People in flats with tall or fixed windows cannot safely reach the outside of the glass. They need a corded window cleaning robot: a small machine that is set on an upright pane, stays there by itself, travels over the glass and wipes it with damp cloths.

One hand sets it on the pane and lifts it off again, even while it still clings. It starts from one button on the body. It also answers the infrared remote control that comes with it, from either side of the glass. If the mains fails it must stay on the pane, stop travelling and call for help until someone reaches it. A safety rope, tied indoors, is the last resort. The cloths are washed and changed at home without tools. Moisture from the cloths will get into the machine.

It is a middle-priced household product. Cost matters, but not at the expense of a secure hold. Processes and suppliers are open.

| Target or limit | Value |
|---|---|
| Yearly volume | 100,000 |
| Size over everything | at most 320 x 160 mm on the glass, 115 mm off it |
| Mass without lead and rope | at most 1.2 kg |
| Surface | upright damp glass, travel in any direction |
| Supply | outside adapter, 24 V, 90 W |
| Adapter's plug | 5.5 x 2.5 mm barrel, IEC 60130-10 type A, 9.5 mm long, with M8 x 0.75 locking ring |
| Pull on the handle, away from the glass | 75 N |
| Sideways tug on the lead at the body | 30 N |
| Hold after mains failure | at least 15 minutes |
| Safety rope | 4 mm thick, tied at either end of the body |
| Cloth change | by hand, no tools |

**Design reasoning**

## What must hold it to the pane

At the mass limit the robot weighs 1.2 x 9.81 = 11.8 N. I assume a friction of 0.5 between damp cloth and glass, so anything that grips by cloth needs at least 24 N pressing it on. The handle must survive 75 N, which has to exceed the total suction or the user cannot lift the robot off.

## Tracks or turning discs

A tracked machine inside 320 x 160 mm could have a vacuum chamber of about 280 x 100 mm. At 2,800 Pa that gives 78 N, but belts and cloth must share it. The belts have to overcome both the cloth's drag and the weight. At equal friction they need 65% of the load, which leaves 27 N on the cloth.

Two round cloths avoid this split, because the same cloth wipes and grips. One disc turns while the other grips, and the gripping disc's motor swings the body round. Each covered disc is 144 mm across and the axes are 145 mm apart, so the robot is 289 x 144 mm. Counting a sealed diameter of 115 mm, 2,800 Pa presses each disc on with 29 N. One disc then grips with 14.5 N against 11.8 N, and both together press with 58 N.

## One fan, with its motor in the handle

Half of density times tip speed squared gives a first pressure estimate. A 70 mm impeller at 19,000 rpm has a tip speed of 70 m/s, hence 0.5 x 1.2 x 70² = 2,900 Pa. Two fans of half that diameter would need 38,000 rpm and a second motor. I use one fan midway between the discs, with a duct from both.

The upright 545-size motor reaches 98 mm off the glass, 39 mm above the deck. The handle needs that height for fingers anyway, so the motor's upper end stands in its hollow neck. Exhaust rises round the can and leaves through slots under the cap. Total height is 102 mm.

## A slow disc from a fast motor

Cloth drag is 0.5 x 29 N x 57.5 mm = 0.83 N m. With the rubbing seal it comes to about 0.9 N m, so I rate each disc at 1 N m and 70 rpm.

Between tray floor and deck there are 41.5 mm. An upright 385-size motor takes 41.3 mm with its terminals and leaves no room for gears, so it lies across the body and drives a worm. A single 1:120 worm stage at module 0.7 would need a wheel 84 mm across, which runs into the fan. I split the ratio into a 1:30 worm and a 9:36 spur pair at module 0.8.

- **Motor:** at an estimated 63% efficiency it gives 1 / (120 x 0.63) = 13 mN m, a fifth of its 65 mN m stall, at 8,400 rpm.
- **Spur teeth:** 1 N m at 14.4 mm is 69 N, about 29 MPa at the root of the 8 mm wide output gear. At the drivers' limit of 2.1 N m it is 61 MPa, against a strength of about 110 MPa for damp glass-filled nylon; fatigue is to be tested.
- **Other gears:** a brass worm runs on an acetal wheel. The nine-tooth pinion is oil-filled sintered steel and turns on a hardened 3 mm pin held at both ends.
- **Output shaft:** 8 mm journals run in two flanged plain bushes. At 1 N m the 74 N between the teeth puts 48 N on the lower bush, and a 14.5 N side force at the glass adds up to 25 N: 73 / (8 x 5.5) = 1.7 MPa. A steel ring takes the suction's thrust.

The worm's lead angle is 7.2 degrees, which is only at the edge of self-locking. While the mains is on, the electronics therefore also short a motor that has to stand still. After a mains failure the motor drivers have no supply, and the grip of both discs keeps the body from swinging.

## A cloth that comes off by hand

Each cloth is stretched over an ABS ring by an elastic hem. The ring clips to a ribbed nylon wheel with five spring hooks. Torque goes through 24 pointed dogs into 48 gaps, so the user need not line anything up: 1 N m at 43 mm radius is 23 N, about 1 N a dog. A nitrile lip on the wheel seals to the tray.

## Damp air and warm motors

The fan draws air through the cloths, so its exhaust is damp. Gears run in their own walled chambers, and the main board is varnished, with its sockets and the pressure sensor's port kept clear. Part of the exhaust leaves through slots past each disc motor. Tray, drive cover and fan housing are flame-retardant PC-ABS because motors sit in them. The outer shell and cap are ABS.

At 100,000 a year the housings, wheels and rings are injection moulded. That asks for even walls of about 2 mm, draft on ribs and bosses, and openings whose edges lean 3.5 degrees where mould halves meet. Two spigots 88 mm apart locate the cover on the tray. One is slotted for differences in shrinkage, and the screws run in loose 3.5 mm holes.

## Power, backup and leads

The fan takes 1.8 A, both discs 1.52 A and logic 0.03 A: 3.35 A, or 80 W. The controller limits the discs together to 1.9 A, which keeps the total to 3.73 A at the fan's running current.

Four 14500 lithium cells, 500 mAh, feed the fan and the logic after a mains failure, but not the disc motors. At 1.3 A and 90% of charge they last 0.45 / 1.3 h = 21 minutes. Pressure falls to an estimated 1,600 Pa, or 17 N a disc. Travel stops, so both discs grip, with 17 N in all against 11.8 N. A buzzer calls for help.

Bought parts include the motors, bushes, pins, cells, switch, supply socket, keyed plugs and screws. No wire crosses a turning joint. The two leads to the shell have loops, so they can be plugged in before the body closes. One infrared receiver looks up through a dark window and another looks at the glass through a lens in the tray.

## Building and opening it

The tray takes lower bushes, pins, shafts and gears, then the two motor units with their worms. The drive cover closes the gears in. Fan unit, boards and battery go on from above. The shell is built up separately with its cap, button and socket, and six screws from below close the body. Wheels and cloth rings come last.

For service, pulling off the cloth rings uncovers four of the six screws; the other two lie free. The wheels can stay on.

## Check against the brief

- **Volume:** suited to moulding; tools not costed.
- **Size:** met, 289 x 144 x 102 mm against 320 x 160 x 115 mm.
- **Mass:** met on paper. The rating is 1,070 g against 1,200 g, an estimate from adding up the pieces. To be weighed.
- **Holding still on upright glass:** met by calculation, at the assumed friction: 0.5 x 58 = 29 N against 11.8 N. The friction on damp glass has to be measured.
- **Travel in any direction:** not met as it stands, to be tested, and the main weak spot. With the body level, 10.5 N at 72.5 mm also twists the gripping disc with 0.76 N m, against 0.83 N m available. Force and twist share the same friction and together exceed it, so the body may sag unless the turning disc helps. The gyroscope lets the controller correct the course but adds no grip. The controller therefore turns the moving disc so that its drag lifts the body, which leaves 0.83 - 0.76 = 0.07 N m of twist with the body level, while the gripping disc's motor does the swinging. With the body upright the weight offsets none of the 0.83 N m, so there that motor must swing the body the way the drag pushes, fast enough to relieve the grip. How fast is still to be worked out.
- **Supply:** 80 W running, but 3.73 A x 24 V = 89.5 W with the discs at their limit, only just inside 90 W; to be tested with the fan's real current. The socket is 10 mm deep for the 9.5 mm plug, and 3.5 mm of its M8 x 0.75 neck stands above the nut for the locking ring.
- **75 N on the handle:** to be tested. The four neck screws carry 19 N each, under 1 MPa of thread shear, but the deck's bending is not settled. Lifting the clinging robot off takes 58 N, which is within this pull.
- **30 N on the lead:** not met by the grip on the pane; the socket is to be tested. A ribbed boss holds the socket's flats, so the nut does not take the tug alone. The robot itself will slide under such a tug, because both cloths together grip with only 29 N and also carry the weight. The rope therefore comes with a screwed two-piece clamp at its indoor end, which holds the lead with slack toward the robot, so that a tug in the room stops there.
- **Backup:** met by calculation with a full pack, 21 minutes against 15, if friction is at least 0.36; to be confirmed with aged cells. The pack charges only while the fan rests, so the controller must refuse to start on a low one; that rule is still to be programmed. Whether the buzzer is heard through closed glass is to be tested.
- **Rope:** it passes the 5 mm holes at both ends; strength in a fall to be tested.
- **Cloth change:** no tools; an estimated 15 N on and 27 N off, to be tested.
- **Remote from both sides:** receivers provided; range to be tested.
- **Moisture:** not shown. The side and button boards lie in the same damp air and need varnish too, which the model does not give them yet; then comes a long run with wet cloths.
- **Cost:** not costed.

There is one more weakness: both discs share one vacuum, so a bad leak under either weakens both. The controller therefore stops travel when the measured vacuum falls to 2,300 Pa, where one disc still grips with 12 N; its reaction at an open edge has to be tested.

The model that follows has neither the control rules nor the clamp. To do next:

1. Work out the swing with the body upright, then program all the control rules and try them on damp glass, climbing, sideways and at an edge. Release waits for this.
2. Pull the lead in its clamp with 30 N. Release waits for this too.
3. Work out the deck's bending under 75 N and the rope's load in a fall, then test both before release.

design.py (build123d, millimetres) builds the pieces and their assembly, and ends with product, the parts list, where each made piece names the folder of its shop programs. Its other words: bodies: what moves as one, the first standing still; joins: how the copies of a body hold; joints: a tree, each at 0 in the pose drawn; holds_by: the pair that keeps a setting, or hand, or load; stops: copies that meet at the end of a range; couples: gears, screws, belts and cables; followers: pushed along until they touch; cables: drawn only; order: each copy with the way it comes from, and how far; show: about six seconds of the product at work; stands: false if it is held, hung or bolted down; mounted: what a wall, door or bench holds; yearly: how many are made in a year; spec: the ratings, loads, sizes and flows of such a product; drives: what moves each axis; tools: tool points with their payload. Part 1 of 3:

FILE: design.py
"""Twin-disc window cleaning robot. z stands off the glass, y runs along the body, the button end is at -y."""

import functools
import math

from build123d import *


# ---------------------------------------------------------------- Whole robot
DISC_Y = 72.5  # fan axis to each disc axis; also the centres of the body's round ends
PAD_R = 72
HEIGHT = 102
WALL = 2
DRAFT = 1
RIB_DRAFT = 0.6
SHUT_OFF = 3.5  # the lean of an opening's edge where the mould's halves shut on each other
ROOT_R = 0.6  # where walls, ribs and bosses stand on a floor
GATE_SINK, GATE_W, GATE_LAP = 0.6, 4, 1.1  # room for a gate's scar at a face that fits; a lapped gate's size
RIB = 1.4  # at the root
BIG_SCREW, BIG_LENGTH, LONG_LENGTH, BIG_PILOT, BIG_CLEAR, BIG_BOSS = 2.9, 9.5, 19, 2.2, 3.2, 5.8  # tapping screws
SMALL_SCREW, SMALL_LENGTH, SMALL_PILOT, SMALL_CLEAR, SMALL_BOSS = 2.2, 6.5, 1.7, 2.5, 4.6

# ---------------------------------------------------------------- Top shell
SPLIT_Z = 22  # where the shell meets the tray
SHELL_R = 65
DECK_Z = 58.5
SKIRT_TOP, LEDGE_TOP, CREASE = (64.7, 30.5), (62.9, 33), (61.2, 50)  # (radius, height)
RIDGE_END, RIDGE_WAIST = (52, 61.5), (45.5, 58.9)  # the ridge round the ends fades into the waist
DISH_END, DISH_WAIST = 45.3, 40.5  # radius of the flat deck inside the ridge
SHELL_ROUNDS = (3.5, 2, 5, 5, 8)  # skirt, ledge, crease, ridge, dish
NECK_R, NECK_SINK, NECK_HOLE_R = 30, 1.5, 27.3
NECK_SCREW_R, NECK_EAR_R = 26, 4.7
NECK_SCREWS = [(NECK_SCREW_R, 0), (0, NECK_SCREW_R), (-NECK_SCREW_R, 0), (0, -NECK_SCREW_R)]
WINDOW_R, WINDOW_FOOT_Y, WINDOW_HOLLOW_Y, WINDOW_CORNER, WINDOW_T = 35.5, 50, 57.5, 3, 1.5
LAMPS, LAMP_TUBE_Z = [(-11, 92), (0, 92), (11, 92)], 50
RECEIVER_AT, SIGHT_AT, SIGHT_LOBE_AT = (-19, 72), (0, 73), (14, 77)  # openings under the window
SOUND_ROWS, SOUND_PITCH, SOUND_D = ((113, 3), (121, 4)), 5.4, 1.6  # (y, holes)
LABEL_Y, LABEL_W, LABEL_L, LABEL_CORNER, LABEL_T = -65, 47, 15, 2, 0.3
BUTTON_Y, SOCKET_Y, PANEL_W, PANEL_SINK = -86, -104, 18.4, 0.8
PANEL_Z = DECK_Z - PANEL_SINK
ROPE_Y, ROPE_D, ROPE_POCKET_W, ROPE_FLOOR_Z, ROPE_JOINT_Z = 131, 5, 11.5, 32.5, 25
BODY_SCREWS = [(sx * x, y) for sx in (-1, 1) for x, y in ((47, -99), (50, 0), (47, 99))]
TOWER_Z = 33  # the shell's bosses stand on the tray's towers here
BATTERY_RIBS_Y = (-38, -54, -70)

# ---------------------------------------------------------------- Cap
CAP_HALF, CAP_R, CAP_RIM_Z = 16, 42.4, 89.5
NECK_Z = DECK_Z - NECK_SINK
NECK_ROWS = [(NECK_Z, NECK_R, 0.1), (64, 30.3, 0.4), (71, 31.3, 1.8), (77, 33, 5), (82, 35.8, 9.6), (85.5, 39, 13.5), (88, CAP_R - 0.1, CAP_HALF)]  # z, radius, half straight
BAND_KNEE, BAND_TOP, BAND_WALL = (42.2, 91.5), (37.2, 99.5), 1.7
LID_R, LID_FLAT_R, LID_SEAT_Z = 36.2, 33.6, 98.2
FACET, FACET_DEPTH, FACET_TURN = 12, 0.15, 60  # the lid's faint diamonds
VENTS_X, VENT_Y, VENT_W, VENT_L = (-15, -11, -7, -3, 3, 7, 11, 15), 39.5, 2, 10  # exhaust under the cap's ends
HOOK_Y, HOOK_W, HOOK_T, HOOK_BARB, HOOK_CATCH_Z = 48, 14, 1.3, 0.7, 90.8  # the lid's two snap hooks
HOOK_BARB_Z = HOOK_CATCH_Z - 0.2  # so that they latch on the tallest band too
HOOK_TIP_Z = HOOK_BARB_Z - 2

# ---------------------------------------------------------------- Button and socket
BUTTON_D, BUTTON_TOP_Z, BUTTON_FLANGE_Z = 13, 60.8, 54.4
BEZEL_D, BEZEL_TOP_Z, BEZEL_SKIRT_D = 16.2, 58.9, 18.6
BUTTON_FLANGE, BUTTON_PLAY, SWITCH_BODY_H = 1.1, 0.1, 3.5  # play on a side
KEY_BOARD_TOP, KEY_BOARD_SIZE = 49.5, (36, 12)
KEY_BOARD_SCREWS = [(s * 12.8, BUTTON_Y) for s in (-1, 1)]
KEY_WIRE_PADS = [(-16, -3.8), (-16, 3.8)]  # clear of the bezel's foot and the screw's boss
SWITCH_H, SWITCH_TRAVEL, SWITCH_PRELOAD, PLUNGER_L = 5, 1.3, 0.3, 2.3  # a long travel outlasts the mouldings' scatter
BUTTON_STROKE, PLUNGER_TOP_Z = round(SWITCH_TRAVEL - SWITCH_PRELOAD, 1), KEY_BOARD_TOP + SWITCH_H - SWITCH_PRELOAD
SOCKET_D, SOCKET_OUT, SOCKET_NUT = 8, 5.5, (11, 2)  # 5.5 x 2.5 DC barrel with an M8 x 0.75 neck for the plug's locking ring
SOCKET_BODY, SOCKET_FLATS, SOCKET_TAG_Y, SOCKET_TAG_L = (10.5, 7), 9.3, 2.5, 4
SOCKET_BORE, SOCKET_DEPTH = 6.6, 10  # takes the IEC 60130-10 type A plug, whose barrel is 9.5 long
SOCKET_FLOOR = WALL + SOCKET_OUT - SOCKET_DEPTH
SOCKET_BOSS_D, SOCKET_BOSS_Z = 13.6, 50.2  # holds the socket's flats and takes the lead's pull

# ---------------------------------------------------------------- Tray
TRAY_Z = 13
FLOOR_Z = TRAY_Z + WALL
TRAY_R, TRAY_FOOT_R, TRAY_ROUND, LIP_R, LIP_Z = 64.4, 63.8, 3, 62.8, 24.2
END_NOTCH_W, END_NOTCH_Y, END_NOTCH_Z = 17, 124, 17.5
TOWER_BORE = 6.2
GUSSET_Z, WALL_RIB_ANGLES, WALL_RIB_DEPTH = 21, (0, 62, 118, 180), 3
PRONG_X, PRONG_Z = 59.5, 30  # the battery's lead lies between it and the tower
COVER_Z = 25  # the drive cover's underside
GASKET_T, GASKET_GAP = 1.5, 1  # foam, squeezed by a third
DUCT_X, DUCT_Y = 17.4, 48  # outside of the duct's wall
AIR_SLOTS_X, AIR_SLOT_Y, AIR_SLOT = (-10.6, 0, 10.6), 39, (9, 13)  # wide, so that both discs and the sensor have nearly one vacuum
COOLING_X, COOLING_YS, COOLING_SLOT = 55.5, (44, 50, 56, 62), (9, 3)  # part of the fan's exhaust leaves past each disc motor
SENSE_AT, SENSE_D, SENSE_TOP_Z = (-18, 102.5), 3.4, 24  # standpipe for the pressure sensor
SLEEVE_BORE, SLEEVE_D, SLEEVE_Z = 5.5, 8.6, 38  # on the cover, backs the sensor's tube
LENS_AT, LENS_SIZE, LENS_FLANGE = (-54, 17), (9, 20), 1.2  # glass-side window
SIDE_BOARD_Z, SIDE_BOARD_AT, SIDE_BOARD_SIZE = 21.5, (-54, 8), (13, 64)
SIDE_BOARD_SCREWS = [(-54, -19), (-54, -11)]
BATTERY_AT, BATTERY_W, BATTERY_L, TAPE_T = (45.4, -54), 28.6, 53, 1  # four 14500 cells, two by two
BATTERY_TOP_Z = FLOOR_Z + TAPE_T + BATTERY_W
CUSHION_T, CUSHION_GAP, BATTERY_PLAY = 3, 2.1, 0.8  # the bay takes a pack of 29.4 x 29.4 x 54.5

# ---------------------------------------------------------------- Disc drive at the indicator end; the other is turned 180 about z
WORM_MODULE, WORM_D, WORM_L, WORM_WHEEL_TEETH, WORM_WHEEL_W = 0.7, 5.6, 10, 30, 6
SPUR_MODULE, PINION_TEETH, GEAR_TEETH, SPUR_W = 0.8, 9, 36, 8
PINION_SHIFT, PINION_HEIGHTS, PINION_L = 0.55, (0.8, 1.25), 12  # addendum and dedendum in modules: a land at the tip, a wall under the root
BACKLASH, PRESSURE_ANGLE = 0.09, 20  # off each gear's teeth
HELIX = math.degrees(math.asin(WORM_MODULE / WORM_D))
WORM_LEAD = math.pi * WORM_MODULE / math.cos(math.radians(HELIX))
WORM_WHEEL_D = WORM_MODULE * WORM_WHEEL_TEETH / math.cos(math.radians(HELIX))
SPUR_CENTRES = SPUR_MODULE * ((PINION_TEETH + GEAR_TEETH) / 2 + PINION_SHIFT)
WORM_WHEEL_R, GEAR_R, TIP_ROOM = WORM_WHEEL_D / 2 + WORM_MODULE, SPUR_MODULE * (GEAR_TEETH / 2 + 1), 0.5  # over the teeth
MOTOR_X, MOTOR_Y, MOTOR_Z = 19, 53, 30.5  # middle of the motor's face
PIN_Y = MOTOR_Y + (WORM_D + WORM_WHEEL_D) / 2
PIN_X = -math.sqrt(SPUR_CENTRES**2 - (DISC_Y - PIN_Y) ** 2)
PIN_D, PIN_L, PIN_Z = 3, 22, 14.3  # hardened ISO 8734 pin, shut in between tray and cover
MOTOR_D, MOTOR_L, MOTOR_TABS, MOTOR_TAB_Y = 27.7, 37.8, 3.5, 9  # 385 can
MOTOR_BOSS, MOTOR_SCREW_X, MOTOR_SHAFT_D, MOTOR_SHAFT_L = 10, 8, 2.5, 46  # two M2.5 at 16
KNURL_D, KNURL_L = 2.56, 8  # raised on the motor's shaft, under the worm
PLATE_W, PLATE_T, PLATE_SLOT_W = 24, 1.5, 11
BUSH_D, BUSH_L, BUSH_POST_W = 5, 3, 7.6  # 2.5 x 5 x 3 sintered bush at the worm's far end
BUSH_X = PIN_X - WORM_L / 2 - 0.8 - BUSH_L / 2
BUSH_CHEEK_W = 2.5  # the seat's side away from the worm wheel takes the load, and is as long as the bush
BEARING_BORE, BEARING_D, BEARING_L, BEARING_FLANGE, BEARING_T, BEARING_LEAD_IN = 8, 10, 5.5, 15, 1, 0.8  # flanged plain bush
LOWER_SEAT_Z, UPPER_SEAT_Z, SEAT_D, SEAT_WALL = 17, 35.2, BEARING_D - 0.06, 1.8  # pressed in; the flanges bear here and face each other
SHIM_D, SHIM_T, END_PLAY = 14, 0.5, 0.2  # DIN 988 ring under the upper flange takes the suction's thrust
GEAR_Z, PINION_Z = 18.8, 18.3  # feet of the output gear and the pinion
SHAFT_D, SHAFT_GEAR_AF, SHAFT_WHEEL_AF, SHAFT_FOOT_Z, SHAFT_SQUARE_Z = 10, 8.2, 6.2, 7.1, 12.3
JOURNAL_D = BEARING_BORE - 0.04
SHAFT_COLLAR_Z, SHAFT_SHOULDER_Z, SHAFT_TOP_Z = LOWER_SEAT_Z + BEARING_T, UPPER_SEAT_Z - BEARING_T - END_PLAY - SHIM_T, UPPER_SEAT_Z + 4
GEARBOX_R, GEARBOX_WALL = 30.5, 1.8
GEARBOX_TOP_Z = 37.8
HUMP_R, HUMP_END_X = 17.7, 53
BEARING_BOSS_R, BEARING_BOSS_Z = 10.2, 41.5
HALF_COVER_SCREWS = [(8, 107), (-29, 92), (40, 77), (-42, 13), (44, 30)]
COVER_SCREWS = HALF_COVER_SCREWS + [(-x, -y) for x, y in HALF_COVER_SCREWS]
PLATE_TOP_Z, COVER_BOSS_Z = COVER_Z + WALL, 36
LEDGE = 0.2  # the cover's plate stands out past its walls by this at least
COVER_CLEAR = 3.5  # the screws leave the locating to the spigots
SPIGOT_D, SPIGOT_L, SPIGOT_PLAY = 8.4, 2.5, 0.04  # the two ears beside the fan slip over their bosses on the tray and locate the cover from its middle
SPIGOT_AT, SPIGOT_SLOT = HALF_COVER_SCREWS[3], 0.5  # the round one; the one opposite is slotted toward it, so far each way, for the two mouldings' shrinkage
SLOTTED_SPIGOT = Rot(0, 0, 180) * Pos(*SPIGOT_AT) * Rot(0, 0, math.degrees(math.atan2(-SPIGOT_AT[0], SPIGOT_AT[1])))

# ---------------------------------------------------------------- Fan
FAN_R, FAN_RING_Z, FAN_EYE_R = 39.5, 37, 14.2
FAN_FLANGE_Z = FAN_RING_Z + GASKET_GAP
FAN_SCREW_R, FAN_SCREW_ANGLES, FAN_BOSS_Z = 44, (37, 127, 217, 307), 49
FAN_SCREWS = [(FAN_SCREW_R * math.cos(math.radians(a)), FAN_SCREW_R * math.sin(math.radians(a))) for a in FAN_SCREW_ANGLES]
DOME_SHOULDER_Z, DOME_TOP_Z, COLLAR_R, COLLAR_Z, COLLAR_NOTCH = 49.5, 52, 22.7, 70, 3
NOTCH_W, NOTCH_ANGLE, DOME_STEP_R, DOME_STEP_Z = 30, 145, 30, 51.6
FENCE_X, FENCE_W, FENCE_Z, LEAD_SLOT = 44.2, 12, 52, 3.3  # keep the leads from the shell's bosses and ears
FAN_MOTOR_Z, FAN_MOTOR_D, FAN_MOTOR_L, FAN_MOTOR_TABS, FAN_TAB_R = 43.3, 35.8, 50, 4.5, 14  # 545 can
FAN_BOSS_D, FAN_SCREW_X, FAN_SHAFT_D, FAN_SHAFT_L = 13, 12.5, 3.175, 13  # two M3 at 25
FAN_MOTOR_TURN = 135
WASHER_D, WASHER_T = 9, 0.8  # ISO 7093, captive on the fan motor's screws
IMPELLER_R, IMPELLER_EYE_R, IMPELLER_T, VANES, VANE_T = 35, 12, 1.5, 9, 1.4
SHROUD_Z, BACK_PLATE_Z, VANE_SINK = 28, 35.7, 0.4
HUB_FLOOR, BALANCE_RIM = 1.5, (1.6, 1)  # the shaft's end stops on the floor; the rim's width and height

# ---------------------------------------------------------------- Wheel, ring and pad
CLOTH_T, PAD_H, HEM_R = 3, 11, 53
HEM_CORD_D, HEM_CORD_AT = 2, (53.4, 9.2)  # the elastic's radius and height
RING_R, RING_BORE_R, RING_COLLAR_R, RING_COLLAR_T, RING_RIBS = PAD_R - CLOTH_T, 45, 49.75, 1.7, 20
RING_TOP_Z = CLOTH_T + 1.2
RING_COLLAR_Z, RING_GAP_Z, RING_GAP_ANGLE = 11.8, 9, 36  # the collar is cut down round each clip
CLIPS, CLIP_W, CLIP_T, CLIP_BARB, CLIP_SLIT = 5, 5, 0.9, 0.55, 2
CLIP_TOP_Z, CLIP_LAND, CLIP_LEAD_IN = RING_COLLAR_Z, 0.15, 30  # level with the collar, so that the clips clear the tray as suction draws it down
DOGS, DOG_T, DOG_RADII, DOG_TOP_Z = 24, 1.7, (42.3, 47), 8.3  # the ring's pointed driving teeth
WHEEL_R, WHEEL_OPEN_R, WHEEL_TOP_Z, WHEEL_FOOT_Z, WHEEL_RIBS, WHEEL_RIB_T, WHEEL_HUB_R = 49.6, 41, 10.4, 3.2, 12, 2, 6
WHEEL_RIM_Z, WHEEL_RAMP = 11.3, 0.6  # the clips bear on this chamfer
WHEEL_WEB = 1.5  # under the centre screw
WHEEL_HUB_Z = 11.7  # the hub's end carries the gates, 0.8 under the bush
CROWN_TEETH, CROWN_R, CROWN_GAP, CROWN_EAVE_Z, POINT_ANGLE = 2 * DOGS, 44.5, 2, 5.8, 38  # the wheel's teeth, pointed from the eaves down
SEAL_BORE_R, SEAL_FOOT_R, SEAL_FOOT_T, SEAL_R, SEAL_LIP_T, SEAL_PRELOAD = 42.2, 44, 1.5, 48, 0.85, 0.35  # the lip is drawn free, into the tray

# ---------------------------------------------------------------- Main board and plugs
BOARD_T, BOARD_Z = 1.6, 42.5
BOARD_X, BOARD_Y0, BOARD_Y1, BOARD_NOTCH = 42, 44, 108, (10.5, 72)
BOARD_SCREWS = [(37, 101), (-37, 101), (-37, 49)]
BOARD_PEGS, PEG_TOP_Z = [(4, 51), (-8, 97.5)], 49.6  # they enter the board before the sensor's port meets its tube
SENSOR_BODY, SENSOR_PORT = (7, 3.5), (3, 6)  # gauge sensor under the board
PLUG_SIZES = {  # pitch, extra width, depth, height, pins behind the mouth, hole, how far the plug stands out
    "XH": (2.5, 4.9, 7, 6.1, 7.6, 1, 2.4),  # JST, 3 A
    "VH": (3.96, 3.9, 10.9, 8.5, 13.4, 1.7, 3),  # JST, 10 A
    "PH": (2, 3.9, 6, 4.8, 6.25, 0.75, 2.4),  # JST, 2 A
    "Micro-Fit": (3, 6.65, 8.4, 4.4, 8.92, 1.02, 7),  # Molex, 5 A
}
PEG_X, PEG_D, PLUG_GRIP = -4.6, 3, 0.06  # the Micro-Fit's locating peg; a plug's friction fit
SOCKETS = {  # reference: series, poles, middle of the mouth, the way it faces
    "J1": ("Micro-Fit", 2, (-BOARD_X, 66.9), 180),  # DC in
    "J2": ("XH", 3, (BOARD_X, 89), 0),  # battery and its thermistor
    "J3": ("VH", 2, (-BOARD_X, 57.05), 180),  # fan
    "J4": ("XH", 2, (BOARD_X, 78.5), 0),  # disc motor A
    "J5": ("XH", 2, (-BOARD_X, 76.5), 180),  # disc motor B
    "J6": ("PH", 5, (-BOARD_X, 88), 180),  # side board
    "J7": ("PH", 2, (28.5, BOARD_Y1), 90),  # button
}
SIDE_SOCKET = ("PH", 5, (-54, 40), 90)

BOTTOM = (Align.CENTER, Align.CENTER, Align.MIN)
TOP = (Align.CENTER, Align.CENTER, Align.MAX)
BOTH_ENDS = (Rot(0, 0, 0), Rot(0, 0, 180))


# ================================================================ Modelling helpers
def prism(sketch, z0, z1, draft=0):
    """The sketch carried from z0 to z1, narrowing by the draft on its way."""
    faces = [f if f.normal_at().Z > 0 else -f for f in sketch.faces()]
    rise = (0, 0, abs(z1 - z0))
    solids = [Solid.extrude_taper(f, rise, draft) if draft else Solid.extrude(f, rise) for f in faces]
    return [Pos(0, 0, z0) * (s if z1 > z0 else s.mirror(Plane.XY)) for s in solids]


def posts(spots, z0, z1, d, draft=RIB_DRAFT):
    """Round bosses or core pins from their root at z0 to their tip at z1, d across at the tip."""
    plane, high = Plane((0, 0, z0), z_dir=(0, 0, z1 - z0)), abs(z1 - z0)
    if draft:
        one = Solid.make_cone(d / 2 + high * math.tan(math.radians(draft)), d / 2, high, plane)
    else:
        one = Solid.make_cylinder(d / 2, high, plane)
    return [Pos(x, y) * one for x, y in spots]


def pilots(spots, z0, z1, d):
    """Cored holes for tapping screws, with a lead-in at the mouth z0."""
    way = math.copysign(1, z1 - z0)
    wide = d / 2 + abs(z1 - z0) * math.tan(math.radians(0.5)) / 2
    hole = turned([(0, z0), (wide + 0.4, z0), (wide, z0 + 0.4 * way), (d - wide, z1), (0, z1)])
    return [Pos(x, y) * hole for x, y in spots]


def seat(spot, z0, z1, d):
    """A plain bore for a bush or pin, with a lead-in at the mouth z0."""
    return [Pos(*spot) * turned([(0, z0), (d / 2 + 0.3, z0), (d / 2, z0 + math.copysign(0.3, z1 - z0)), (d / 2, z1), (0, z1)])]


def outline(points, rounds=0):
    """A closed outline; rounds gives a radius for each corner."""
    with BuildSketch() as sketch:
        with BuildLine():
            if rounds:
                FilletPolyline(*points, radius=rounds, close=True)
            else:
                Polyline(*points, close=True)
        make_face()
    return sketch.sketch


def box_plan(x0, x1, y0, y1, corner=0):
    return outline([(x0, y0), (x1, y0), (x1, y1), (x0, y1)], corner)


def bar_plan(a, b, width):
    """A straight rib from a to b."""
    across = (Vector(b) - Vector(a)).normalized().cross(Vector(0, 0, width / 2))
    return outline([Vector(a) + across, Vector(b) + across, Vector(b) - across, Vector(a) - across])


def turned(points, rounds=0):
    """A body of revolution about z from its (radius, height) profile."""
    return Solid.revolve((Plane.XZ * outline(points, rounds)).face(), 360, Axis.Z)


def oval(points, half, rounds=0):
    """A (radius, height) profile carried round two half circles and the straights between them."""
    section = (Plane.XZ * outline(points, rounds)).face()
    with BuildPart() as body:
        end = Pos(0, half) * Solid.revolve(section, 180, Axis.Z)
        side = Solid.extrude(Pos(0, half) * section, (0, -2 * half, 0))
        add([turn * piece for turn in BOTH_ENDS for piece in (end, side)])
    return body.part


def inset(points, by):
    """An open run of points moved square to itself, to its left."""
    ways = [(Vector(b) - Vector(a)).normalized() for a, b in zip(points, points[1:])]
    lefts = [Vector(-w.Y, w.X) for w in ways]
    moves = [(a + b) * (by / (1 + a.dot(b))) for a, b in zip(lefts[:1] + lefts, lefts + lefts[-1:])]
    return [(p[0] + m.X, p[1] + m.Y) for p, m in zip(points, moves)]


def polar(radius, degrees):
    return radius * math.cos(math.radians(degrees)), radius * math.sin(math.radians(degrees))


def around(shapes, count, first=0):
    return [Rot(0, 0, first + 360 * k / count) * shape for k in range(count) for shape in shapes]


def edges_at(part, z):
    """The edges that lie level at that height."""
    return part.edges().filter_by(lambda edge: all(abs((edge @ t).Z - z) < 1e-4 for t in (0, 0.4, 1)))


def roots_at(part, z):
    """The edges along which walls and bosses rise from a floor at that height."""
    floors = part.faces().filter_by(Plane.XY).filter_by_position(Axis.Z, z - 1e-4, z + 1e-4)
    rising = set(part.faces().filter_by(lambda face: max(v.Z for v in face.vertices()) > z + 1).edges())
    return floors.edges().filter_by(lambda edge: edge in rising)


def off_axis(edge, half=0):
    """How far the edge's middle lies from the z axis, or from the line between y = -half and half."""
    middle = edge @ 0.5
    return math.hypot(middle.X, max(abs(middle.Y) - half, 0))


def gear_plan(module, teeth, shift=0, helix=0, heights=(1, 1.25), thinner=BACKLASH):
    """Involute teeth with round roots, one of them on +x."""
    slant = math.cos(math.radians(helix))
    pitch_r = module * teeth / 2 / slant
    pressure = math.atan(math.tan(math.radians(PRESSURE_ANGLE)) / slant)
    base_r, tip_r, root_r = pitch_r * math.cos(pressure), pitch_r + module * (heights[0] + shift), pitch_r - module * (heights[1] - shift)
    thick = module / slant * math.pi / 2 + 2 * shift * module * math.tan(pressure) - thinner

    def half_angle(r):
        roll = math.acos(min(base_r / r, 1))
        return math.degrees(thick / 2 / pitch_r + math.tan(pressure) - pressure - math.tan(roll) + roll)

    start = max(base_r, root_r + module / 4)
    flank = [(r, half_angle(r)) for r in (start, 0.6 * start + 0.4 * tip_r, tip_r)]
    edges, step = [], 360 / teeth
    for k in range(teeth):
        rising, falling = ([polar(r, k * step + side * a) for r, a in flank] for side in (-1, 1))
        edges += [
            Edge.make_three_point_arc(*rising),
            Edge.make_line(rising[2], falling[2]),
            Edge.make_three_point_arc(*falling[::-1]),
            Edge.make_three_point_arc(falling[0], polar(root_r, (k + 0.5) * step), polar(start, (k + 1) * step - flank[0][1])),
        ]
    return Face(Wire(edges))


def square_plan(across, diameter):
    """Four flats on a round."""
    with BuildSketch() as plan:
        Circle(diameter / 2)
        Rectangle(across, across, mode=Mode.INTERSECT)
    return plan.sketch


# ================================================================ Top shell
def shell_section(y, depth):
    """Half the shell's section at y, depth under its skin, with the radius of each corner."""
    waist = math.cos(math.pi / 2 * y / DISC_Y) ** 2
    ridge = tuple(a + (b - a) * waist for a, b in zip(RIDGE_END, RIDGE_WAIST))
    dish = DISH_END + (DISH_WAIST - DISH_END) * waist
    run = inset([(SHELL_R, SPLIT_Z), SKIRT_TOP, LEDGE_TOP, CREASE, ridge, (dish, DECK_Z), (0, DECK_Z)], depth)
    run[0] = (run[0][0], SPLIT_Z - depth)
    return run, [0, *(r - depth * bulge for r, bulge in zip(SHELL_ROUNDS, (1, -1, 1, 1, -1))), 0]


def shell_skin(depth):
    run, rounds = shell_section(DISC_Y, depth)
    end = Solid.revolve((Plane.XZ * outline([(0, run[0][1]), *run], [0, *rounds])).face(), 180, Axis.Z)
    sections = []
    for k in range(-6, 7):
        y = k * DISC_Y / 6
        run, rounds = shell_section(y, depth)
        whole = outline(run[:-1] + [(-r, z) for r, z in run[-2::-1]], rounds[:-1] + rounds[-2::-1])
        sections.append((Pos(0, y) * (Plane.XZ * whole)).wire())
    pieces = [Solid.make_loft(sections), *(turn * Pos(0, DISC_Y) * end for turn in BOTH_ENDS)]
    return Solid(Shell([f for piece in pieces for f in piece.faces() if f.bounding_box().size.Y > 0.1])).fix()


def window_plan(grow=0):
    with BuildSketch() as plan:
        with BuildLine():
            arch = ThreePointArc((WINDOW_R, DISC_Y), (0, DISC_Y + WINDOW_R), (-WINDOW_R, DISC_Y))
            foot = ThreePointArc((-WINDOW_R, WINDOW_FOOT_Y), (0, WINDOW_HOLLOW_Y), (WINDOW_R, WINDOW_FOOT_Y))
            Line(arch @ 1, foot @ 0)
            Line(foot @ 1, arch @ 0)
        make_face()
        fillet(plan.vertices().group_by(Axis.Y)[0], WINDOW_CORNER)
        if grow:
            offset(amount=grow)
    return plan.sketch


@functools.cache
def shell_body(depth):
    """All that lies depth under the shell's outside: the skin less its recesses."""
    above = DECK_Z + 5
    with BuildPart() as body:
        add(shell_skin(depth))
        add(posts([(0, 0)], NECK_Z - depth, above, 2 * (NECK_R + 0.2 + depth), 0), mode=Mode.SUBTRACT)
        add(prism(window_plan(0.15 + depth), DECK_Z - WINDOW_T - depth, above), mode=Mode.SUBTRACT)
        with BuildSketch(Plane.XY.offset(PANEL_Z - depth)):
            with Locations((0, (BUTTON_Y + SOCKET_Y) / 2)):
                SlotCenterToCenter(BUTTON_Y - SOCKET_Y, PANEL_W + 2 * depth, rotation=90)
        extrude(amount=5, mode=Mode.SUBTRACT)
        with BuildSketch(mode=Mode.PRIVATE) as pocket:
            with Locations((0, ROPE_Y + 11.5)):
                SlotCenterToCenter(20, ROPE_POCKET_W + 2 * depth, rotation=90)
        add(around(prism(pocket.sketch, above, ROPE_FLOOR_Z - depth, DRAFT), 2), mode=Mode.SUBTRACT)
    return body.part


def socket_plan(grow=0):
    """The DC socket's body, with its two flats."""
    with BuildSketch() as plan:
        Circle(SOCKET_BODY[0] / 2 + grow)
        Rectangle(SOCKET_FLATS + 2 * grow, 2 * SOCKET_BODY[0], mode=Mode.INTERSECT)
    return plan.sketch


def make_top_shell():
    roof = DECK_Z + 2
    with BuildPart() as inside:
        add(posts(BODY_SCREWS, roof, TOWER_Z, BIG_BOSS))
        for x, y in BODY_SCREWS:  # a rib ties each boss to the shoulder
            outward = Vector(x, y - math.copysign(DISC_Y, y) * bool(y)).normalized()
            add(prism(bar_plan((x, y), Vector(x, y) + outward * 14, RIB), roof, CREASE[1] - 2, RIB_DRAFT))
        for y in BATTERY_RIBS_Y:
            add(prism(bar_plan((BATTERY_AT[0] - 10, y), (SHELL_R, y), RIB), roof, BATTERY_TOP_Z + CUSHION_GAP, RIB_DRAFT))
        add(posts(LAMPS, roof, LAMP_TUBE_Z, 7))
        add(posts(KEY_BOARD_SCREWS, roof, KEY_BOARD_TOP, SMALL_BOSS))
        add(posts([(0, SOCKET_Y)], roof, SOCKET_BOSS_Z, SOCKET_BOSS_D))
        for spot in KEY_BOARD_SCREWS:  # crossed ribs tie the socket's boss to these bosses and to the shoulder
            add(prism(bar_plan(spot, Vector(0, SOCKET_Y) * 2.5 - Vector(spot) * 1.5, RIB), roof, SOCKET_BOSS_Z, RIB_DRAFT))
        add(around(posts([(0, ROPE_Y)], ROPE_FLOOR_Z, ROPE_JOINT_Z, ROPE_D + 3), 2))
        add(around(prism(box_plan(-2.5, 2.5, ROPE_Y, ROPE_Y + 8), ROPE_FLOOR_Z, ROPE_JOINT_Z, RIB_DRAFT), 2))
        add(shell_body(WALL / 2), mode=Mode.INTERSECT)
    with BuildPart() as shell:
        add(shell_body(0))
        add(shell_body(WALL), mode=Mode.SUBTRACT)
        add(inside.part)
        with BuildSketch(Plane.XY.offset(DECK_Z - 4)):  # openings through the deck
            Circle(NECK_HOLE_R)
            with PolarLocations(NECK_SCREW_R + 2, len(NECK_SCREWS)):  # ears
                Circle(NECK_EAR_R, mode=Mode.SUBTRACT)
            with Locations(*NECK_SCREWS):
                Circle(SMALL_CLEAR / 2)
            with Locations(RECEIVER_AT, SIGHT_AT):
                RectangleRounded(15, 16, 1)
            with Locations(SIGHT_LOBE_AT):
                Circle(9)
            for y, count in SOUND_ROWS:
                with Locations((0, y)), GridLocations(SOUND_PITCH, 0, count, 1):
                    Circle(SOUND_D / 2)
            with Locations((0, BUTTON_Y)):
                Circle(BEZEL_D / 2 + 0.1)
            with Locations((0, SOCKET_Y)):
                Circle(SOCKET_D / 2 + 0.1)
        extrude(amount=10, mode=Mode.SUBTRACT)
        add(prism(Pos(0, LABEL_Y) * label_plan(0.2), DECK_Z - LABEL_T, roof), mode=Mode.SUBTRACT)
        with BuildSketch(Plane.XY.offset(DECK_Z - WINDOW_T)):  # pocket under the window's gate
            with Locations((0, DISC_Y + WINDOW_R)):
                Rectangle(GATE_W + 2, 2 * GATE_LAP + 2)
            add(window_plan(0.15), mode=Mode.INTERSECT)
        extrude(amount=-GATE_SINK, mode=Mode.SUBTRACT)
        add(prism(Pos(0, SOCKET_Y) * socket_plan(0.12), SOCKET_BOSS_Z, PANEL_Z - WALL, RIB_DRAFT), mode=Mode.SUBTRACT)
        add(prism(Pos(0, SOCKET_Y) * socket_plan(0.42), SOCKET_BOSS_Z, SOCKET_BOSS_Z + 0.6, 30), mode=Mode.SUBTRACT)  # lead-in
        add(posts(LAMPS, LAMP_TUBE_Z, roof, 4.2), mode=Mode.SUBTRACT)
        add(around(posts([(0, ROPE_Y)], ROPE_JOINT_Z, ROPE_FLOOR_Z + 1, ROPE_D), 2), mode=Mode.SUBTRACT)
        for x, y in BODY_SCREWS:  # cored up to the wall, which lies lower at the waist
            add(pilots([(x, y)], TOWER_Z, DECK_Z - (2.5 if y else 5.5), BIG_PILOT), mode=Mode.SUBTRACT)
        add(pilots(KEY_BOARD_SCREWS, KEY_BOARD_TOP, DECK_Z - WALL, SMALL_PILOT), mode=Mode.SUBTRACT)
    return shell.part


def make_window():
    with BuildPart() as window:
        add(prism(window_plan(), DECK_Z - WINDOW_T, DECK_Z))
        chamfer(window.edges().group_by(Axis.Z)[-1], 0.3)
    return window.part


def label_plan(grow=0):
    with BuildSketch() as plan:
        RectangleRounded(LABEL_W + 2 * grow, LABEL_L + 2 * grow, LABEL_CORNER + grow)
    return plan.sketch


def make_label():
    with BuildPart() as label:
        extrude(label_plan(), amount=LABEL_T)
    return label.part


def make_bezel():
    bore, top, skirt = BUTTON_D / 2 + BUTTON_PLAY, BEZEL_D / 2, BEZEL_SKIRT_D / 2
    guide, under = bore + BUTTON_FLANGE, PANEL_Z - WALL
    with BuildPart() as bezel:
        with BuildSketch(Plane.XZ):
            Polygon((bore, BUTTON_FLANGE_Z), (guide, BUTTON_FLANGE_Z), (guide + 0.05, KEY_BOARD_TOP + 0.3), (guide + 0.35, KEY_BOARD_TOP), (skirt - 0.1, KEY_BOARD_TOP), (skirt, under),
                    (top, under), (top - 0.05, BEZEL_TOP_Z - 0.4), (top - 0.45, BEZEL_TOP_Z), (bore - 0.05, BEZEL_TOP_Z), align=None)
        revolve(axis=Axis.Z)
    return bezel.part


def make_button():
    """Guided at its flange and at the bezel's top. Its stem lands on the switch's body, so that it stops near its centre and a hard finger does not crush the contact."""
    r, under, stop_z = BUTTON_D / 2, BUTTON_FLANGE_Z - BUTTON_FLANGE, KEY_BOARD_TOP + SWITCH_BODY_H + BUTTON_STROKE
    with BuildPart() as button:
        add(turned([(0, BUTTON_TOP_Z), (r - 0.08, BUTTON_TOP_Z), (r, BUTTON_FLANGE_Z), (r + BUTTON_FLANGE, BUTTON_FLANGE_Z), (r + BUTTON_FLANGE, under), (r - 1.2, under),
                    (r - 1.3, BUTTON_TOP_Z - 1.5), (0, BUTTON_TOP_Z - 1.5)], [0, 0.8, 0, 0, 0, 0, 0.4, 0]))
        add(around(prism(bar_plan((0, 0), (3, 0), 1.2), BUTTON_TOP_Z - 1, stop_z, RIB_DRAFT), 4))  # cross-shaped stem
        add(posts([(0, 0)], stop_z, PLUNGER_TOP_Z, 4, 0), mode=Mode.SUBTRACT)  # seat for the plunger
        split(bisect_by=Plane.YZ.offset(r + BUTTON_FLANGE - GATE_SINK), keep=Keep.BOTTOM)  # a flat on the flange for the gate
    return button.part


# ================================================================ Cap
def neck_body(depth):
    """The neck's flare, depth under its outside."""
    sides, ends = (inset([(r + half * k, z) for z, r, half in NECK_ROWS], depth) for k in (0, 1))
    sections = []
    for (z, r, half), side, end in zip(NECK_ROWS, sides, ends):
        # a sloping wall is thicker measured level than measured square
        level = [depth**2 / (a - b) if depth else 0 for a, b in ((r, side[0]), (r + half, end[0]))]
        wide = r - level[0]
        straight = max(r + half - level[1] - wide, 0.05)
        with BuildSketch() as row:
            SlotCenterToCenter(2 * straight, 2 * wide, rotation=90)
        sections.append(Pos(0, 0, z) * row.wire())
    return Solid.make_loft(sections)


def catch_windows():
    """The steel that forms the underside of each catch comes up through these."""
    foot_z = NECK_ROWS[3][0]
    spread = (HOOK_CATCH_Z - foot_z) * math.tan(math.radians(SHUT_OFF))
    half = HOOK_W / 2 - 0.2 + spread
    return around(prism(box_plan(-half, half, HOOK_Y - 0.7 - spread, HOOK_Y + HOOK_BARB + 0.1 + spread), foot_z, HOOK_CATCH_Z, SHUT_OFF), 2)


def make_cap_base():
    flare_z, catch_top = NECK_ROWS[-1][0], HOOK_CATCH_Z + 1.8
    lip_r, bore_r = CAP_R - BAND_WALL - 0.3, CAP_R - 3.25
    with BuildPart() as inside:
        add(posts(NECK_SCREWS, NECK_Z, NECK_Z + 8, SMALL_BOSS))
        add(around(prism(box_plan(-1.9, 1.9, NECK_SCREW_R, NECK_R), NECK_Z, NECK_Z + 8, RIB_DRAFT), len(NECK_SCREWS)))
        add(neck_body(WALL / 2), mode=Mode.INTERSECT)
    with BuildPart() as catches:  # for the lid's hooks
        with BuildSketch(Plane.YZ):
            Polygon((HOOK_Y + 0.1, 85.6), (HOOK_Y + 2.8, 86.4), (HOOK_Y + 2.4, catch_top), (HOOK_Y + 0.9, catch_top), (HOOK_Y + 0.1, HOOK_CATCH_Z + 0.5), align=None)
            mirror(about=Plane.YZ)
        extrude(amount=HOOK_W / 2, both=True)
        add(prism(box_plan(0.3 - HOOK_W / 2, HOOK_W / 2 - 0.3, -2 * HOOK_Y, 2 * HOOK_Y), 84, catch_top, RIB_DRAFT), mode=Mode.INTERSECT)
    with BuildPart() as base:
        add(neck_body(0))
        add(neck_body(WALL), mode=Mode.SUBTRACT)
        add(oval([(bore_r, flare_z), (CAP_R - 0.1, flare_z), (CAP_R, CAP_RIM_Z), (lip_r, CAP_RIM_Z), (lip_r, CAP_RIM_Z + 1.1), (lip_r - 0.4, CAP_RIM_Z + 1.5),
                  (bore_r + 0.05, CAP_RIM_Z + 1.5)], CAP_HALF))  # rim, with the lip that centres the band
        add([*inside.solids(), *catches.solids()])
        with BuildSketch(Plane.XY.offset(70)):
            with Locations(*[(x, s * (VENT_Y - x * x / 80)) for x in VENTS_X for s in (-1, 1)]):
                SlotOverall(VENT_L, VENT_W, rotation=90)
        extrude(amount=17, mode=Mode.SUBTRACT)
        add(catch_windows(), mode=Mode.SUBTRACT)
        add(pilots(NECK_SCREWS, NECK_Z, NECK_Z + 6.5, SMALL_PILOT), mode=Mode.SUBTRACT)
    return base.part


def make_cap_band():
    (knee_r, knee_z), (top_r, top_z) = BAND_KNEE, BAND_TOP
    with BuildPart() as band:
        add(oval([(CAP_R, CAP_RIM_Z), BAND_KNEE, BAND_TOP, (LID_R + 0.1, top_z), (LID_R + 0.1, LID_SEAT_Z), (LID_R - 1.3, LID_SEAT_Z), (LID_R - 1.3, LID_SEAT_Z - 1.2),
                  (top_r - 0.4, LID_SEAT_Z - 1.2), (knee_r - BAND_WALL, knee_z - 0.4), (CAP_R - BAND_WALL, CAP_RIM_Z)], CAP_HALF, [0, 3, 0.4, 0, 0, 0, 0, 0.8, 1, 0]))
    return band.part


def make_cap_lid():
    under, tip_z = HEIGHT - WALL, HOOK_TIP_Z
    zigzag = [(k * FACET / 2, HEIGHT - 0.03 - FACET_DEPTH * (k % 2)) for k in range(-10, 11)]
    with BuildPart() as lid:
        add(oval([(0, under), (LID_R - 2.6, under), (LID_R - 1.6, LID_SEAT_Z), (LID_R, LID_SEAT_Z), (LID_R, under + 0.3), (LID_FLAT_R, HEIGHT), (0, HEIGHT)],
                 CAP_HALF, [0, 0.6, 0, 0, 0.8, 3, 0]))
        for turn in (FACET_TURN, FACET_TURN + 90):  # two crossing sets of shallow furrows
            with BuildSketch(Plane.XZ.rotated((0, 0, turn))):
                add(outline([*zigzag, (5 * FACET, HEIGHT + 1), (-5 * FACET, HEIGHT + 1)]))
            extrude(amount=5 * FACET, both=True, mode=Mode.SUBTRACT)
        with BuildSketch(Plane.YZ):
            Polygon((HOOK_Y - HOOK_T - 0.15, under), (HOOK_Y - HOOK_T, tip_z), (HOOK_Y - 0.2, tip_z), (HOOK_Y + HOOK_BARB, HOOK_BARB_Z - 0.5), (HOOK_Y + HOOK_BARB, HOOK_BARB_Z),
                    (HOOK_Y, HOOK_BARB_Z), (HOOK_Y, LID_SEAT_Z), (CAP_HALF + LID_R - 1, LID_SEAT_Z), (CAP_HALF + LID_R - 1, under), align=None)
            mirror(about=Plane.YZ)
        hooks = extrude(amount=HOOK_W / 2, both=True, mode=Mode.PRIVATE)
        add(hooks.intersect(*prism(box_plan(-HOOK_W / 2 + 0.3, HOOK_W / 2 - 0.3, -2 * HOOK_Y, 2 * HOOK_Y), under, tip_z, RIB_DRAFT)).solids())
    return lid.part


# ================================================================ Tray and drive cover
def gearbox_plan(depth, corner=0):
    """The gear chamber's outline, depth inside its wall's outer face."""
    r, wall_x, hump_y = GEARBOX_R - depth, DUCT_X - depth * WALL / GEARBOX_WALL, MOTOR_Y + HUMP_R - WALL + depth
    with BuildSketch() as plan:
        with BuildLine():
            arc = ThreePointArc((r, DISC_Y), (0, DISC_Y + r), (-r, DISC_Y))
            Polyline(arc @ 1, (-r, DUCT_Y - GEARBOX_WALL + depth), (wall_x, DUCT_Y - GEARBOX_WALL + depth), (wall_x, hump_y), (r, hump_y), arc @ 0)
        make_face()
        if corner:
            fillet(plan.vertices().filter_by_position(Axis.Y, 0, DISC_Y - 0.1), corner)
    return plan.sketch


def can(radius, x0, x1):
    """A round along the disc motor's axis."""
    return Solid.make_cylinder(radius, x1 - x0, Plane((x0, MOTOR_Y, MOTOR_Z), z_dir=(1, 0, 0)))


def bush_post(z0, z1):
    """Half of the worm bush's seat, with a shoulder behind the bush and a cheek along its loaded side."""
    back, side = BUSH_X - BUSH_L / 2 - 0.1, MOTOR_Y - BUSH_POST_W / 2
    with BuildPart() as post:
        add(prism(box_plan(back - 1.1, BUSH_X + 0.5, side, side + BUSH_POST_W), z0, z1, RIB_DRAFT))
        add(prism(box_plan(back, BUSH_X + BUSH_L / 2, side, side + BUSH_CHEEK_W), z0, z1, RIB_DRAFT))
        add([can(BUSH_D / 2, back, PIN_X), can(MOTOR_SHAFT_D / 2 + 0.4, back - 2, PIN_X)], mode=Mode.SUBTRACT)
    return post.part


def end_notches(depth):
    """The rope leaves the tray's underside through these."""
    plan = box_plan(-END_NOTCH_W / 2 - depth, END_NOTCH_W / 2 + depth, END_NOTCH_Y - depth, END_NOTCH_Y + 30, 4 + depth)
    return around(prism(plan, TRAY_Z - 1, END_NOTCH_Z + depth, 2 * DRAFT), 2)


def tray_room(depth):
    foot, top = TRAY_FOOT_R - depth * 1.25, LIP_R - depth * 0.6
    with BuildPart() as room:
        add(oval([(0, TRAY_Z + depth), (foot, TRAY_Z + depth), (top if depth >= WALL else foot + 0.3, LIP_Z), (0, LIP_Z)], DISC_Y, [0, TRAY_ROUND - depth, 0, 0]))
        add(end_notches(depth), mode=Mode.SUBTRACT)
    return room.part


def tower_bores(depth):
    return posts(BODY_SCREWS, TRAY_Z, TOWER_Z - WALL + depth, TOWER_BORE + 1.7 * depth, DRAFT)

def make_tray():
    wall_top, plate_x, seat_foot = COVER_Z - GASKET_GAP, MOTOR_X - PLATE_T, LOWER_SEAT_Z + BEARING_T - BEARING_L
    with BuildPart() as walls:  # one drive's chamber and cradle
        add(prism(gearbox_plan(0, WALL / 2), FLOOR_Z, wall_top, RIB_DRAFT))
        add(prism(gearbox_plan(GEARBOX_WALL - 0.2, WALL / 2), wall_top, FLOOR_Z, RIB_DRAFT), mode=Mode.SUBTRACT)
        add(posts([(0, DISC_Y)], wall_top, FLOOR_Z, 2 * (GEAR_R + TIP_ROOM)), mode=Mode.SUBTRACT)
        add(prism(box_plan(DUCT_X - 3, DUCT_X + 1, MOTOR_Y - 3.5, MOTOR_Y + 3.5), wall_top, MOTOR_Z - MOTOR_SCREW_X - 3, RIB_DRAFT), mode=Mode.SUBTRACT)
        for x, reach in ((MOTOR_X + 0.1, HUMP_R - 1), (HUMP_END_X - 6, 15)):  # saddles; the first also backs the motor plate, and runs into the wall
            add(prism(box_plan(x, x + WALL, MOTOR_Y - 15, MOTOR_Y + reach), FLOOR_Z, wall_top, RIB_DRAFT))
        add(can(MOTOR_D / 2, plate_x, HUMP_END_X), mode=Mode.SUBTRACT)
        add(bush_post(FLOOR_Z, MOTOR_Z))
        add(prism(bar_plan((1 - GEARBOX_R, MOTOR_Y), (BUSH_X, MOTOR_Y), RIB), FLOOR_Z, wall_top, RIB_DRAFT))
        add(posts([(PIN_X, PIN_Y)], FLOOR_Z, PINION_Z - 0.2, 5.8))
        add(posts([(0, DISC_Y)], seat_foot, LOWER_SEAT_Z, SEAT_D + 2 * SEAT_WALL, 0))
    with BuildPart() as duct:
        add(prism(box_plan(-DUCT_X, DUCT_X, -DUCT_Y + 0.3, DUCT_Y - 0.3), FLOOR_Z, wall_top, RIB_DRAFT))
    with BuildPart() as gussets:  # from the towers to the wall, and short ones along it
        for x, y in BODY_SCREWS:
            outward = Vector(x, y - math.copysign(DISC_Y, y) * bool(y)).normalized()
            add(prism(bar_plan((x, y), Vector(x, y) + outward * 14, RIB), FLOOR_Z - 1, GUSSET_Z, RIB_DRAFT))
        for angle in WALL_RIB_ANGLES:
            rib = bar_plan(polar(LIP_R - 1.2 - WALL_RIB_DEPTH, angle), polar(TRAY_R, angle), RIB)
            add(around(prism(Pos(0, DISC_Y + 13 * (angle % 180 == 0)) * rib, FLOOR_Z - 1, GUSSET_Z, RIB_DRAFT), 2))
        add(tray_room(WALL / 2), mode=Mode.INTERSECT)
    with BuildPart() as tray:
        add(oval([(0, TRAY_Z), (TRAY_FOOT_R, TRAY_Z), (TRAY_R, SPLIT_Z), (LIP_R, SPLIT_Z), (LIP_R - 0.1, LIP_Z - 0.3), (LIP_R - 0.4, LIP_Z), (0, LIP_Z)],
                 DISC_Y, [0, TRAY_ROUND, 0, 0, 0, 0, 0]))
        add(end_notches(0), mode=Mode.SUBTRACT)
        add(tray_room(WALL), mode=Mode.SUBTRACT)
        add(around(walls.solids(), 2))
        add(duct.part)
        add(prism(box_plan(-DUCT_X + WALL - 0.2, DUCT_X - WALL + 0.2, -DUCT_Y + WALL, DUCT_Y - WALL, 2), wall_top, FLOOR_Z, RIB_DRAFT), mode=Mode.SUBTRACT)
        add(tower_bores(WALL))
        add(posts(COVER_SCREWS, FLOOR_Z, COVER_Z, BIG_BOSS))
        add(posts(SIDE_BOARD_SCREWS, FLOOR_Z, SIDE_BOARD_Z, SMALL_BOSS))
        add(prism(bar_plan((SIDE_BOARD_AT[0] - 5, SIDE_Y1 - 2), (SIDE_BOARD_AT[0] + 5, SIDE_Y1 - 2), RIB), FLOOR_Z, SIDE_BOARD_Z, RIB_DRAFT))  # under the side board's socket
        add(posts([SENSE_AT], FLOOR_Z, SENSE_TOP_Z - 1.2, SENSE_D))
        add(posts([SENSE_AT], SENSE_TOP_Z - 1.2, SENSE_TOP_Z, SENSE_D - 0.6, 14))  # its tip enters the tube's bore
        bx, by = BATTERY_AT
        for s in (-1, 1):  # the battery's end stops
            y = by + s * (BATTERY_L / 2 + BATTERY_PLAY + RIB / 2)
            add(prism(bar_plan((bx - 9, y), (bx + 9, y), RIB), FLOOR_Z, SPLIT_Z, RIB_DRAFT))
        fillet(edges_at(tray, FLOOR_Z).filter_by(lambda edge: off_axis(edge, DISC_Y) < TRAY_FOOT_R - 4 and abs((edge @ 0.5).Y) < END_NOTCH_Y - 2 * WALL), ROOT_R)  # all that stands on the floor
        foot = box_plan(DUCT_X, MOTOR_X + 0.1, MOTOR_Y - PLATE_W / 2 - 0.2, MOTOR_Y + PLATE_W / 2 + 0.2)  # the motor plate reaches the floor
        add(around(prism(foot, FLOOR_Z, FLOOR_Z + 2 * ROOT_R, -RIB_DRAFT), 2), mode=Mode.SUBTRACT)
        add(gussets.solids())
        add(prism(bar_plan((PRONG_X, 0), (LIP_R - 0.7, 0), 2 * RIB), FLOOR_Z, PRONG_Z, RIB_DRAFT))
        add(tower_bores(0), mode=Mode.SUBTRACT)
        add(around(posts([(0, ROPE_Y)], END_NOTCH_Z + WALL, ROPE_JOINT_Z, ROPE_D + 3), 2))
        add(around(prism(box_plan(-2.5, 2.5, ROPE_Y, DISC_Y + LIP_R - 0.6), END_NOTCH_Z + WALL, LIP_Z, RIB_DRAFT), 2))
        add(around(posts([(0, ROPE_Y)], ROPE_JOINT_Z, END_NOTCH_Z, ROPE_D), 2), mode=Mode.SUBTRACT)
        add(around(seat((0, DISC_Y), LOWER_SEAT_Z, seat_foot, SEAT_D), 2), mode=Mode.SUBTRACT)
        add(around(seat((PIN_X, PIN_Y), PINION_Z - 0.2, PIN_Z, PIN_D + 0.04), 2), mode=Mode.SUBTRACT)
        add(pilots(COVER_SCREWS, COVER_Z, FLOOR_Z, BIG_PILOT), mode=Mode.SUBTRACT)
        add(pilots(SIDE_BOARD_SCREWS, SIDE_BOARD_Z, FLOOR_Z - 0.5, SMALL_PILOT), mode=Mode.SUBTRACT)
        add(posts(BODY_SCREWS, TOWER_Z - WALL, TOWER_Z, BIG_CLEAR, 0), mode=Mode.SUBTRACT)
        add(posts([SENSE_AT], TRAY_Z, SENSE_TOP_Z, 1.2), mode=Mode.SUBTRACT)
        with BuildSketch(Plane.XY.offset(TRAY_Z)):
            with Locations(*[(x, s * AIR_SLOT_Y) for x in AIR_SLOTS_X for s in (-1, 1)]):
                RectangleRounded(*AIR_SLOT, 1.5)
            with Locations(*[(s * COOLING_X, s * y) for y in COOLING_YS for s in (-1, 1)]):
                SlotOverall(*COOLING_SLOT)
            with Locations(LENS_AT):
                RectangleRounded(LENS_SIZE[0] + 0.2, LENS_SIZE[1] + 0.2, 3.1)
        extrude(amount=WALL + ROOT_R, mode=Mode.SUBTRACT)
    return tray.part


def arch(half_width, top, x0, x1, foot):
    """A round-topped tunnel along the disc motor's axis, with draft on its sides and ends."""
    lean = math.tan(math.radians(DRAFT))
    wide = half_width + (top - half_width - foot) * lean
    with BuildPart() as tunnel:
        with BuildSketch(Plane.YZ.offset(x0)):
            with BuildLine():
                spring = top - half_width * (1 - lean)
                crown = ThreePointArc((MOTOR_Y + half_width, spring), (MOTOR_Y, top), (MOTOR_Y - half_width, spring))
                Polyline(crown @ 1, (MOTOR_Y - wide, foot), (MOTOR_Y + wide, foot), crown @ 0)
            make_face()
        extrude(amount=x1 - x0)
        add(prism(box_plan(x0, x1, 0, 2 * MOTOR_Y), foot, top + 1, RIB_DRAFT), mode=Mode.INTERSECT)
    return tunnel.part


def cover_body(depth, foot, room=False):
    """The raised parts over one drive, depth under their outside. The room inside has round corners and runs on past the hump's mouth."""
    thin, hump_x = depth * GEARBOX_WALL / WALL, DUCT_X - WALL - 0.3
    with BuildPart() as hump:
        add(arch(HUMP_R - depth, MOTOR_Z + HUMP_R - depth, hump_x + depth, HUMP_END_X + 1, foot))
        if room:
            fillet(hump.faces().sort_by(Axis.X)[0].edges().sort_by(Axis.Z)[1:], WALL / 2)
        else:  # the mould shuts off across the mouth, which leans
            split(bisect_by=Plane((HUMP_END_X - LEDGE, 0, PLATE_TOP_Z), z_dir=Vector(1, 0, 0).rotate(Axis.Y, -SHUT_OFF)), keep=Keep.BOTTOM)
    with BuildPart() as body:
        add(prism(gearbox_plan(thin, 0.7 * WALL if room else 0), foot, GEARBOX_TOP_Z - depth, RIB_DRAFT))
        if room:
            fillet(edges_at(body, GEARBOX_TOP_Z - depth), WALL / 2)
        add(hump.part)
        blister = PLATE_SLOT_W / 2 - depth  # over the motor's upper screw
        add(arch(blister, MOTOR_Z + MOTOR_SCREW_X + blister, hump_x - 2.4 + depth, MOTOR_X + 2, foot))
    return body.part
